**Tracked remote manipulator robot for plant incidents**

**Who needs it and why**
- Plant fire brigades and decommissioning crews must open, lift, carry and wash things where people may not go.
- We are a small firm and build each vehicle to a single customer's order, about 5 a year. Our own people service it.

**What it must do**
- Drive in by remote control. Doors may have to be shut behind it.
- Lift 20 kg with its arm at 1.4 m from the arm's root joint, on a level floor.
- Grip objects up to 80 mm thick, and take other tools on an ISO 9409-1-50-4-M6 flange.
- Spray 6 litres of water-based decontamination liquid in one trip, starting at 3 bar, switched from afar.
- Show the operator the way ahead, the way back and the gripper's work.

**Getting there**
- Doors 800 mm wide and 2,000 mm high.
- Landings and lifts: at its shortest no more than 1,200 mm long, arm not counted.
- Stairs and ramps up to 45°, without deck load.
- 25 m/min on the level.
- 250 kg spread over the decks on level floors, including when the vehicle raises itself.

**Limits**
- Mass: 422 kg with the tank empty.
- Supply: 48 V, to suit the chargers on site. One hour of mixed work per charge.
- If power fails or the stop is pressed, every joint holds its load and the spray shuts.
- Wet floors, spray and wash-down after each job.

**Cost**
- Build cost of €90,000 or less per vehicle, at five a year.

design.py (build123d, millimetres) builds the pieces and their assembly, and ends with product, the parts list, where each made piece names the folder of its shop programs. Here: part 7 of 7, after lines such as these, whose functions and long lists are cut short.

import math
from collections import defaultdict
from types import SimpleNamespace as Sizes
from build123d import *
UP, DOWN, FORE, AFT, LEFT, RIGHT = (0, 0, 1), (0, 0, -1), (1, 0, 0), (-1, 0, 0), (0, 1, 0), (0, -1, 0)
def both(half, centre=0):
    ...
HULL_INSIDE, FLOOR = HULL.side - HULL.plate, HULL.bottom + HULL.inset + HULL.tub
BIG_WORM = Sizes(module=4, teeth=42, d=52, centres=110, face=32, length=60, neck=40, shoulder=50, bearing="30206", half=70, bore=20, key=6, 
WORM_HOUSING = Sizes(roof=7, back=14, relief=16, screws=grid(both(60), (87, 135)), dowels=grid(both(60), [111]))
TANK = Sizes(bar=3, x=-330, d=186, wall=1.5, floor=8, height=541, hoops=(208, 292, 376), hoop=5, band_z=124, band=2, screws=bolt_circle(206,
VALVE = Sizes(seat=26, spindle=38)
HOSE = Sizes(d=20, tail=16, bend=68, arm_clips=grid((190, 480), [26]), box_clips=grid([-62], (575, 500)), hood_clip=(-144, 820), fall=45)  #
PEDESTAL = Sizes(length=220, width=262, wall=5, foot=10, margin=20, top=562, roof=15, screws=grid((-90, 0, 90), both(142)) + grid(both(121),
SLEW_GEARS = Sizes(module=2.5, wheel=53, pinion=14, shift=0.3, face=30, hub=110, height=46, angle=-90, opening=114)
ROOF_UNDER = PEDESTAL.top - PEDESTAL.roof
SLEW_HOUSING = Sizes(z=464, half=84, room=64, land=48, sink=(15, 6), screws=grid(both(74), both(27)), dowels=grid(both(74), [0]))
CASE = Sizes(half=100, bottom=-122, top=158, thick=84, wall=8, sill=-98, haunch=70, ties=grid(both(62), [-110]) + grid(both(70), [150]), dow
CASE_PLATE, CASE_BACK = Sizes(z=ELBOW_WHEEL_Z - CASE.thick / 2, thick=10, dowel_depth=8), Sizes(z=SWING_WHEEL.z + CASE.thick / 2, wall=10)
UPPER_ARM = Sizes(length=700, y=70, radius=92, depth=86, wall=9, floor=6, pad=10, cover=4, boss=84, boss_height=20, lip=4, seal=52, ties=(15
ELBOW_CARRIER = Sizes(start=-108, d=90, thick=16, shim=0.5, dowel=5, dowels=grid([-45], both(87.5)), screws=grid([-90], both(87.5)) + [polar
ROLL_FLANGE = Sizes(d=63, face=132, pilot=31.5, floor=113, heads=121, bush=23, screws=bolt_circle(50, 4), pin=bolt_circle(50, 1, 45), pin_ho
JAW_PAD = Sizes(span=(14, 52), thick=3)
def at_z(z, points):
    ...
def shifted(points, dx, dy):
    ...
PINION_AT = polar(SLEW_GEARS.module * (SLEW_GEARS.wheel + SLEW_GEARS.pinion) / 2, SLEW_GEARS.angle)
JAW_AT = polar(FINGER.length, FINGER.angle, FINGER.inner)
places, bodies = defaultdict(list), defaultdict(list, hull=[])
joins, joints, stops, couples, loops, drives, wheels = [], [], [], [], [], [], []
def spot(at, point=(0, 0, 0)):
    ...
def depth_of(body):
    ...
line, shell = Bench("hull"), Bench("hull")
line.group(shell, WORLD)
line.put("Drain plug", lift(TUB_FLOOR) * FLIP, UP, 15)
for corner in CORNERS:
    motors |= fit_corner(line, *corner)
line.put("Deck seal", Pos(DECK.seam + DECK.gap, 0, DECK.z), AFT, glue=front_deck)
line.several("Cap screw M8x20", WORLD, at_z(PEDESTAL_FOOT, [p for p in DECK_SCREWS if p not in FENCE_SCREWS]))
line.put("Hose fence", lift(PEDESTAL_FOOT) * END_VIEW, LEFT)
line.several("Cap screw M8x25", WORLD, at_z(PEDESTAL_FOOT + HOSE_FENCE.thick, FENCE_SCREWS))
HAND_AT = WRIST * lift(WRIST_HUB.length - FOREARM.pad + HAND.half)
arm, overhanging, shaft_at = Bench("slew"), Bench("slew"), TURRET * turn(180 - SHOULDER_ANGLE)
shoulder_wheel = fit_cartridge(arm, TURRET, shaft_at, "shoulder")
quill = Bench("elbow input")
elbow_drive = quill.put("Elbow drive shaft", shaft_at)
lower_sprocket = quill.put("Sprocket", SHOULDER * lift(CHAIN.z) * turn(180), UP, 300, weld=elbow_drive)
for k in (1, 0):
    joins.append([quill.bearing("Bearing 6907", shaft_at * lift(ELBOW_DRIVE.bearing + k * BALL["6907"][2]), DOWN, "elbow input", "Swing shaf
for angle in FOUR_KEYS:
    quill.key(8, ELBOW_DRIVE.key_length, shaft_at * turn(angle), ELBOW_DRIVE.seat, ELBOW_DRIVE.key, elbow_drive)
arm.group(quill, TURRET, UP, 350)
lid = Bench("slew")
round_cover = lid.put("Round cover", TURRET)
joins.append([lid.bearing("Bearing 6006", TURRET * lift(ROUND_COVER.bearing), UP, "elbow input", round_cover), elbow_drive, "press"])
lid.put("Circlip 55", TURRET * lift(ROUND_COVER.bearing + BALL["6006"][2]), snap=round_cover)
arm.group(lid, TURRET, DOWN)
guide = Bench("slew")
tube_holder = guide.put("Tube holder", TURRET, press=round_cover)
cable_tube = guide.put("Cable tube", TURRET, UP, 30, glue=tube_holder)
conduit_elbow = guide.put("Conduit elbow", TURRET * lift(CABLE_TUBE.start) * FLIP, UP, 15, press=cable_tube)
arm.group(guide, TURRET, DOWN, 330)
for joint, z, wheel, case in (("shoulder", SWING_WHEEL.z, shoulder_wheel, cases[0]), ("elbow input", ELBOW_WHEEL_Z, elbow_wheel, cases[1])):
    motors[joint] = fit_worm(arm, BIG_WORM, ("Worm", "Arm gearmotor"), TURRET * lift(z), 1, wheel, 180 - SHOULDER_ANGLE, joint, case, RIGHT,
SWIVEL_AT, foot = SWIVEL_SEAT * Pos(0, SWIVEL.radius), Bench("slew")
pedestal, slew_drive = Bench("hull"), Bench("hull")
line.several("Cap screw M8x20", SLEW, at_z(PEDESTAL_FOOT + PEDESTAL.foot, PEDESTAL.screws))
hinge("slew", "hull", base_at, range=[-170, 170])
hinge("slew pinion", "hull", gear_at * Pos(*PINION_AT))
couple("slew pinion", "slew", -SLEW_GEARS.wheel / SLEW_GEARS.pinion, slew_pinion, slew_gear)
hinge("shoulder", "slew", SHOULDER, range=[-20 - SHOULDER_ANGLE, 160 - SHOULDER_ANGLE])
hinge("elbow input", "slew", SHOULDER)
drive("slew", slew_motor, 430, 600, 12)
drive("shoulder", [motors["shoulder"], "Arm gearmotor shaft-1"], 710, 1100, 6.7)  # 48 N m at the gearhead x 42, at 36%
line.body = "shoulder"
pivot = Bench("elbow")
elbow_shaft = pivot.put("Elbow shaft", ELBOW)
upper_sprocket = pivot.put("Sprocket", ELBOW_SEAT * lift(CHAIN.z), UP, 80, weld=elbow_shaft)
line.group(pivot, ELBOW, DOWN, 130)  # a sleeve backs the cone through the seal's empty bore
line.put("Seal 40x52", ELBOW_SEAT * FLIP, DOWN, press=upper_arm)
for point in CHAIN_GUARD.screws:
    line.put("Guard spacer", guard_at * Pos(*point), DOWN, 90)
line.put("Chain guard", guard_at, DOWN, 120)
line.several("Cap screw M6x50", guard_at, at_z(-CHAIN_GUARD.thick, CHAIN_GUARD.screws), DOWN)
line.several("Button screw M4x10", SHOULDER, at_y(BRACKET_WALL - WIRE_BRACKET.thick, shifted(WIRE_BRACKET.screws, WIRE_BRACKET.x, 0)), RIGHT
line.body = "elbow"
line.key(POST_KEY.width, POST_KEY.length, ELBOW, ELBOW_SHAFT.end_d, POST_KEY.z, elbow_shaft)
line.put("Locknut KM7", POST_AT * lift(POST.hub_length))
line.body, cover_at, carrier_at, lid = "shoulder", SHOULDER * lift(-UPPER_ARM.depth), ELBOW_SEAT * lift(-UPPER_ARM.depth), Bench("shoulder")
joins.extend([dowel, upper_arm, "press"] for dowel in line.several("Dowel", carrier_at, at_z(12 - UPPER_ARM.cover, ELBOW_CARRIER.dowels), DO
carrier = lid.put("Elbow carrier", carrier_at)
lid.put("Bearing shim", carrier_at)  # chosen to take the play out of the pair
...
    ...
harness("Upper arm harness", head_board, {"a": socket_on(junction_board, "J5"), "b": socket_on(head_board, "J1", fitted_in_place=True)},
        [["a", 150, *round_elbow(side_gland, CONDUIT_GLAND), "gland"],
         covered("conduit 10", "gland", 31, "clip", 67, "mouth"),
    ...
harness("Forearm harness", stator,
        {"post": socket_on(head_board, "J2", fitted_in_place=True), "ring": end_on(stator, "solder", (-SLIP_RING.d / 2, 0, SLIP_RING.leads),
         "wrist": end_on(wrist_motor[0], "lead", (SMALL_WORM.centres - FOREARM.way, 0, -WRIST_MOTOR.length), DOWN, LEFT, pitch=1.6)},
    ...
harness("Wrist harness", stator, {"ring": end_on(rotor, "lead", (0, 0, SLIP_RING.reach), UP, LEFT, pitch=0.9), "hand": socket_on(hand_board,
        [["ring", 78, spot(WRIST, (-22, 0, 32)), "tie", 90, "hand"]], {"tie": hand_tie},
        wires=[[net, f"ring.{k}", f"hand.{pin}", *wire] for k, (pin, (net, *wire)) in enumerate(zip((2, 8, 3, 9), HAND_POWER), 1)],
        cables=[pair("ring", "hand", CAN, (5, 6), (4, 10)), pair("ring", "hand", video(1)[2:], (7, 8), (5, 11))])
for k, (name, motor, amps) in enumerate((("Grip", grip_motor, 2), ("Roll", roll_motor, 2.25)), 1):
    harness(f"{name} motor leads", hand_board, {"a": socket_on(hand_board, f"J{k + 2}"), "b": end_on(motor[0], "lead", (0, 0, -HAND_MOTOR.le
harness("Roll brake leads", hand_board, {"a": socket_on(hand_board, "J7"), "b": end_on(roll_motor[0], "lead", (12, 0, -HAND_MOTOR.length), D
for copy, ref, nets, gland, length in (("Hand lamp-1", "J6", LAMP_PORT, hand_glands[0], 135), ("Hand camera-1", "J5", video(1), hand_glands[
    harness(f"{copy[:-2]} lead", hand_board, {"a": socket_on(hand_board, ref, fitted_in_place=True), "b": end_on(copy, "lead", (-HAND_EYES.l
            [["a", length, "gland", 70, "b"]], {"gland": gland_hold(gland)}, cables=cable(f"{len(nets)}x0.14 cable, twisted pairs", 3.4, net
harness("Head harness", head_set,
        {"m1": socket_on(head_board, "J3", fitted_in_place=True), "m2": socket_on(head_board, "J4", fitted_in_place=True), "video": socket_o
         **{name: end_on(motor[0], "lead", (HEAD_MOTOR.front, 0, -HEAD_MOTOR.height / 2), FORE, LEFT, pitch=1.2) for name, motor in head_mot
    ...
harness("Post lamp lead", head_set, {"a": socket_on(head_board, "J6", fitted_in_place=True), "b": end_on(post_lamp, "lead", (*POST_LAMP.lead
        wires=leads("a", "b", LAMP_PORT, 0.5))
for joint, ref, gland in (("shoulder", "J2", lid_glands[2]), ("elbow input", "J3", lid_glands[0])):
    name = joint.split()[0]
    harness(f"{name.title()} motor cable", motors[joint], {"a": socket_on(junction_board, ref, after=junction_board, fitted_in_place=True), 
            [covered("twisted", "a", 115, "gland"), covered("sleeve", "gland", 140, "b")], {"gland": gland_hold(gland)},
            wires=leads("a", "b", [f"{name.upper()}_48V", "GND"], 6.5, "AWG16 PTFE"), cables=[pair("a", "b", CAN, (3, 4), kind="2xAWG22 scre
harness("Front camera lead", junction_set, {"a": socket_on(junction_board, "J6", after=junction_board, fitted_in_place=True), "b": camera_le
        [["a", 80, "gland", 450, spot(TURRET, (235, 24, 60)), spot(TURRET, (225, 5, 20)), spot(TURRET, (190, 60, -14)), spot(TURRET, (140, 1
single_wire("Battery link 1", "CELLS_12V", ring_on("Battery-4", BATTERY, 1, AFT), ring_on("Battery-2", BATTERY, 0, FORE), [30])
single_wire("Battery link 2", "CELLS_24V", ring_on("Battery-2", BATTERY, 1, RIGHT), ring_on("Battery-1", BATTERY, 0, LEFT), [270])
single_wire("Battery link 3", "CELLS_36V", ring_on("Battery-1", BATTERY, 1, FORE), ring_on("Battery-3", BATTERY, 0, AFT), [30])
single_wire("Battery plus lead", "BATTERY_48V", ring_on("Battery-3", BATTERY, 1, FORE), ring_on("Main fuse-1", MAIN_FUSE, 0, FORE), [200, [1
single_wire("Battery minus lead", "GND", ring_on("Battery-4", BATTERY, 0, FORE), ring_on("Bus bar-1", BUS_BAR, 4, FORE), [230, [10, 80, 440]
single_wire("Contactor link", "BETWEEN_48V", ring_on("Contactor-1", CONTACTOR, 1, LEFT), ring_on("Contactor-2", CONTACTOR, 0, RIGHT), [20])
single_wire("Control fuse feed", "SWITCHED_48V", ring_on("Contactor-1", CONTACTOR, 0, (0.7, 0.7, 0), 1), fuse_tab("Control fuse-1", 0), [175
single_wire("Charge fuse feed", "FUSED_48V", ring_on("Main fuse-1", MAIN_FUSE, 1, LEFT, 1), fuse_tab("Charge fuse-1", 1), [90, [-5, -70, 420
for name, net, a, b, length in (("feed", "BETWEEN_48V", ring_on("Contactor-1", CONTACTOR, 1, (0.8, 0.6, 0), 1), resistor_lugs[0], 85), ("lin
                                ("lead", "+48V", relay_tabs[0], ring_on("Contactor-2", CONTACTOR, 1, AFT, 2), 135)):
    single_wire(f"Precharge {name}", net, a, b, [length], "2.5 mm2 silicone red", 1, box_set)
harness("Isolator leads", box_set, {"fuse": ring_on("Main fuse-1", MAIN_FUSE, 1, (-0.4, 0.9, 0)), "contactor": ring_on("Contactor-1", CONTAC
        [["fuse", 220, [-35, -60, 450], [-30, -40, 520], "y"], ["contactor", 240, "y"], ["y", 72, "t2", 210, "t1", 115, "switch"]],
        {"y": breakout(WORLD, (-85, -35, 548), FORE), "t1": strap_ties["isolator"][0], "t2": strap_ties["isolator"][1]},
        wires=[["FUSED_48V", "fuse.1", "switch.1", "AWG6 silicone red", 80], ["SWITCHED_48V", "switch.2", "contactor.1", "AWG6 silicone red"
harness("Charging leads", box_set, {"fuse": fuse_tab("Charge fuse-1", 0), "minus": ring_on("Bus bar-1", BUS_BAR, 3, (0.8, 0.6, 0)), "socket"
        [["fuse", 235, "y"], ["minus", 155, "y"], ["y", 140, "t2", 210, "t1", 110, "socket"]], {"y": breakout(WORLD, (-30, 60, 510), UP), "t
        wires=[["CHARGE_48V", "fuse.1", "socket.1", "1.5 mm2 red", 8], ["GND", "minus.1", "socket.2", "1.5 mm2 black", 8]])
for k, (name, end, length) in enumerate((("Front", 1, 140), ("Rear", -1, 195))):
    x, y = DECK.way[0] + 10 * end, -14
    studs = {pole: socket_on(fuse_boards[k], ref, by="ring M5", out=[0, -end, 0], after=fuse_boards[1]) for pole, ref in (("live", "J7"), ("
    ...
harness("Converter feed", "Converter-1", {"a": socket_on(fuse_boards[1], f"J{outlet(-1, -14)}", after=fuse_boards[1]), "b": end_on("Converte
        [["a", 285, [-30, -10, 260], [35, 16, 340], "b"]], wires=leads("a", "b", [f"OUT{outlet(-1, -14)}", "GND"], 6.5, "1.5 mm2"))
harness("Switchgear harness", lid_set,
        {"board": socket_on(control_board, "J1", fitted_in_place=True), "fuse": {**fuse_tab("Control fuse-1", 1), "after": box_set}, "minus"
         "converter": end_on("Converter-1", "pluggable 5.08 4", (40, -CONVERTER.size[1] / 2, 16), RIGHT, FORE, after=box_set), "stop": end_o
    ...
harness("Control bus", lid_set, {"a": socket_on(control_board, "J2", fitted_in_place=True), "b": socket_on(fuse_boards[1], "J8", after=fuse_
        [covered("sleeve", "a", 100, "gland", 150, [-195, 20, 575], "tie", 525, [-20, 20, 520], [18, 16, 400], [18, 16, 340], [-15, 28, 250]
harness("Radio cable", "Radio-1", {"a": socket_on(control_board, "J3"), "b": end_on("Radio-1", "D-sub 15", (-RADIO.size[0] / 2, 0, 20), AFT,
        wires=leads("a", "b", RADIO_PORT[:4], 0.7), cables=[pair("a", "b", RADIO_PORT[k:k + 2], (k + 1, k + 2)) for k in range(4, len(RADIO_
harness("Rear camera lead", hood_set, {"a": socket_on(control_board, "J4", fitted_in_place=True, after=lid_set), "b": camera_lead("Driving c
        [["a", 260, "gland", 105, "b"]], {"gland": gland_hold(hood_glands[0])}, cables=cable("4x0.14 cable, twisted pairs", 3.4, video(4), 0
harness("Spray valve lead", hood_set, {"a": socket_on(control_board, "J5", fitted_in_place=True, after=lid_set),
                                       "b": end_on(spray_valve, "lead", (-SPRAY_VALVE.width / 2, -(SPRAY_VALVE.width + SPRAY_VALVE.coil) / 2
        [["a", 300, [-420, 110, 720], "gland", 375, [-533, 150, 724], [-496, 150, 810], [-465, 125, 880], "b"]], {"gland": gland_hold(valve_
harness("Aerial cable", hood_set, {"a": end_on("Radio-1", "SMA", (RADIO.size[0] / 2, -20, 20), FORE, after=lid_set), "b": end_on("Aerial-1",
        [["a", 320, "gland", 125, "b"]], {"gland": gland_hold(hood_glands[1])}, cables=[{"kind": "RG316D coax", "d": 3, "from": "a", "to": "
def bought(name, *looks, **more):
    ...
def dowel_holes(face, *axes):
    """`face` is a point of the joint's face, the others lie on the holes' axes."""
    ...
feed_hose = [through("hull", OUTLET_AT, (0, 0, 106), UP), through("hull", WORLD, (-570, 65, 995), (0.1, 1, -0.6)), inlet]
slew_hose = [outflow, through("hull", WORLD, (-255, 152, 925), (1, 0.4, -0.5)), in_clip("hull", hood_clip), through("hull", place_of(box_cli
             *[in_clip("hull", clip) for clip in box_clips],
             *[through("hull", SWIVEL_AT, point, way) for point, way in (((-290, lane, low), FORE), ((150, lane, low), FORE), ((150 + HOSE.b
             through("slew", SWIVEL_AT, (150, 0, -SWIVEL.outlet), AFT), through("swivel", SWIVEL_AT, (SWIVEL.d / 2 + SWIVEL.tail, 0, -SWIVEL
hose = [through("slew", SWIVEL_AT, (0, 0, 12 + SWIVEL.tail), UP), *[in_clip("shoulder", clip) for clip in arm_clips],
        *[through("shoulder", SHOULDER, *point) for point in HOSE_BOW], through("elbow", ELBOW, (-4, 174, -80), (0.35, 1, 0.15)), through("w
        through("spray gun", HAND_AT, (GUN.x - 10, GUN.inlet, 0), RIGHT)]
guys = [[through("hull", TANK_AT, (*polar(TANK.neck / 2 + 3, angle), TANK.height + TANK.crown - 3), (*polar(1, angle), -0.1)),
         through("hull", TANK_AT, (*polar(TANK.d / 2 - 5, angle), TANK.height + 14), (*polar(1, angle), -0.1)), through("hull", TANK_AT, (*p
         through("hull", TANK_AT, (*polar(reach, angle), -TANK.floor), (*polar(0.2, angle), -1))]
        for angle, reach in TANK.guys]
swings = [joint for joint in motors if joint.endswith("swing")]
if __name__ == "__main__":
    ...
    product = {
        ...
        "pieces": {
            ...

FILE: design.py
            **{name: bought(name.replace(kind, standard)) for kind, standard in (("Cap screw", "ISO4762"), ("Button screw", "ISO7380")) for name in places if name.startswith(kind)},
        },
        "bodies": bodies,
        "joins": joins,
        "joints": sorted(joints, key=lambda joint: depth_of(joint["moves"])),
        "stops": stops,
        "loops": loops,
        "couples": couples,
        "drives": drives,
        "tools": [{"on": "Palm-1", "at": spot(HAND_AT, (JAW_AT[0] + sum(JAW_PAD.span) / 2, 0, 0)), "payload_kg": 20}],
        "rolls": {"along": FORE, "wheels": wheels},
        "tolerances": {
            "Worm housing": dowel_holes((0, BIG_WORM.centres, HULL_INSIDE), *at_z(HULL_INSIDE - 5, WORM_HOUSING.dowels)),
            "Case back": dowel_holes((0, CASE.top - 5, CASE_BACK.z), *at_z(CASE_BACK.z + 5, CASE.dowels)),
            "Gear case": dowel_holes((0, CASE.top - 5, CASE.thick / 2), *[p for z in both(CASE.thick / 2 - 5) for p in at_z(z, CASE.dowels)]),
            "Case plate": dowel_holes((0, CASE.top - 5, 0), *at_z(-5, CASE.dowels)),
            "Pedestal roof": dowel_holes((0, SLEW_GEARS.opening, -PEDESTAL.roof), *at_z(-5, shifted(SLEW_HOUSING.dowels, *PINION_AT))),
            "Slew housing": dowel_holes((SLEW_HOUSING.half - 2, 0, ROOF_UNDER), *at_z(ROOF_UNDER - 5, SLEW_HOUSING.dowels)),
            "Upper arm": dowel_holes((UPPER_ARM.length - 20, UPPER_ARM.radius - 5, -UPPER_ARM.depth), *at_z(5 - UPPER_ARM.depth, shifted(ELBOW_CARRIER.dowels, UPPER_ARM.length, 0))),
            "Elbow carrier": dowel_holes((-20, UPPER_ARM.radius - 5, 0), *at_z(-UPPER_ARM.cover / 2, ELBOW_CARRIER.dowels)),
            "Roll flange": dowel_holes((17, 0, ROLL_FLANGE.face), *at_z(ROLL_FLANGE.face - 4, ROLL_FLANGE.pin)),
        },
        "harnesses": harnesses,
        "order": line.steps,
        "cables": [*[{"d": HOSE.d, "finish": "#6b1d1a rubber", "through": run} for run in (feed_hose, slew_hose, hose)], *[{"d": 5, "finish": "#b4b7bb plastic", "through": guy} for guy in guys]],
        "show": [
            {"move": {"grip": 2}, "seconds": 0.4},
            {"move": {"grip": 0}, "seconds": 0.4},
            {"move": {"roll": 400, **dict.fromkeys(swings, 25), "pan": -30}, "seconds": 1.5},
            {"move": {**dict.fromkeys(swings, 0), "slew": -30, "shoulder": -40, "elbow": 70, "wrist": -70, "pan": 0, "tilt": -15}, "seconds": 2},
            {"move": {"slew": 30, "hand roll": 30, "pan": 15}, "seconds": 1.5},
            {"move": {"slew": 0, "shoulder": -20, "elbow": 35, "wrist": 32, "hand roll": 0, "pan": 0, "tilt": 20}, "seconds": 2},
        ],
        "carries": [{"on": ["Rear deck-1", "Front deck-1"], "newtons": 2450}, {"on": ["Jaw-1", "Jaw-2"], "newtons": 200}],
        "spec": {
            "grams": 422000,
            "volts": 48,
            "mates": [["Roll flange-1", "PCD 50"]],
            "loads": [{"in": "Tank shell-1", "bar": TANK.bar}],
            "flows": [{"of": "water", "bar": TANK.bar, "in": spot(OUTLET_AT, (0, 0, -4)), "out": spot(OUTLET_AT, (0, 0, VALVE.seat + 76)), "open": {"valve": 0}, "shut": {"valve": 90}, "bore": 10}],
        },
    }
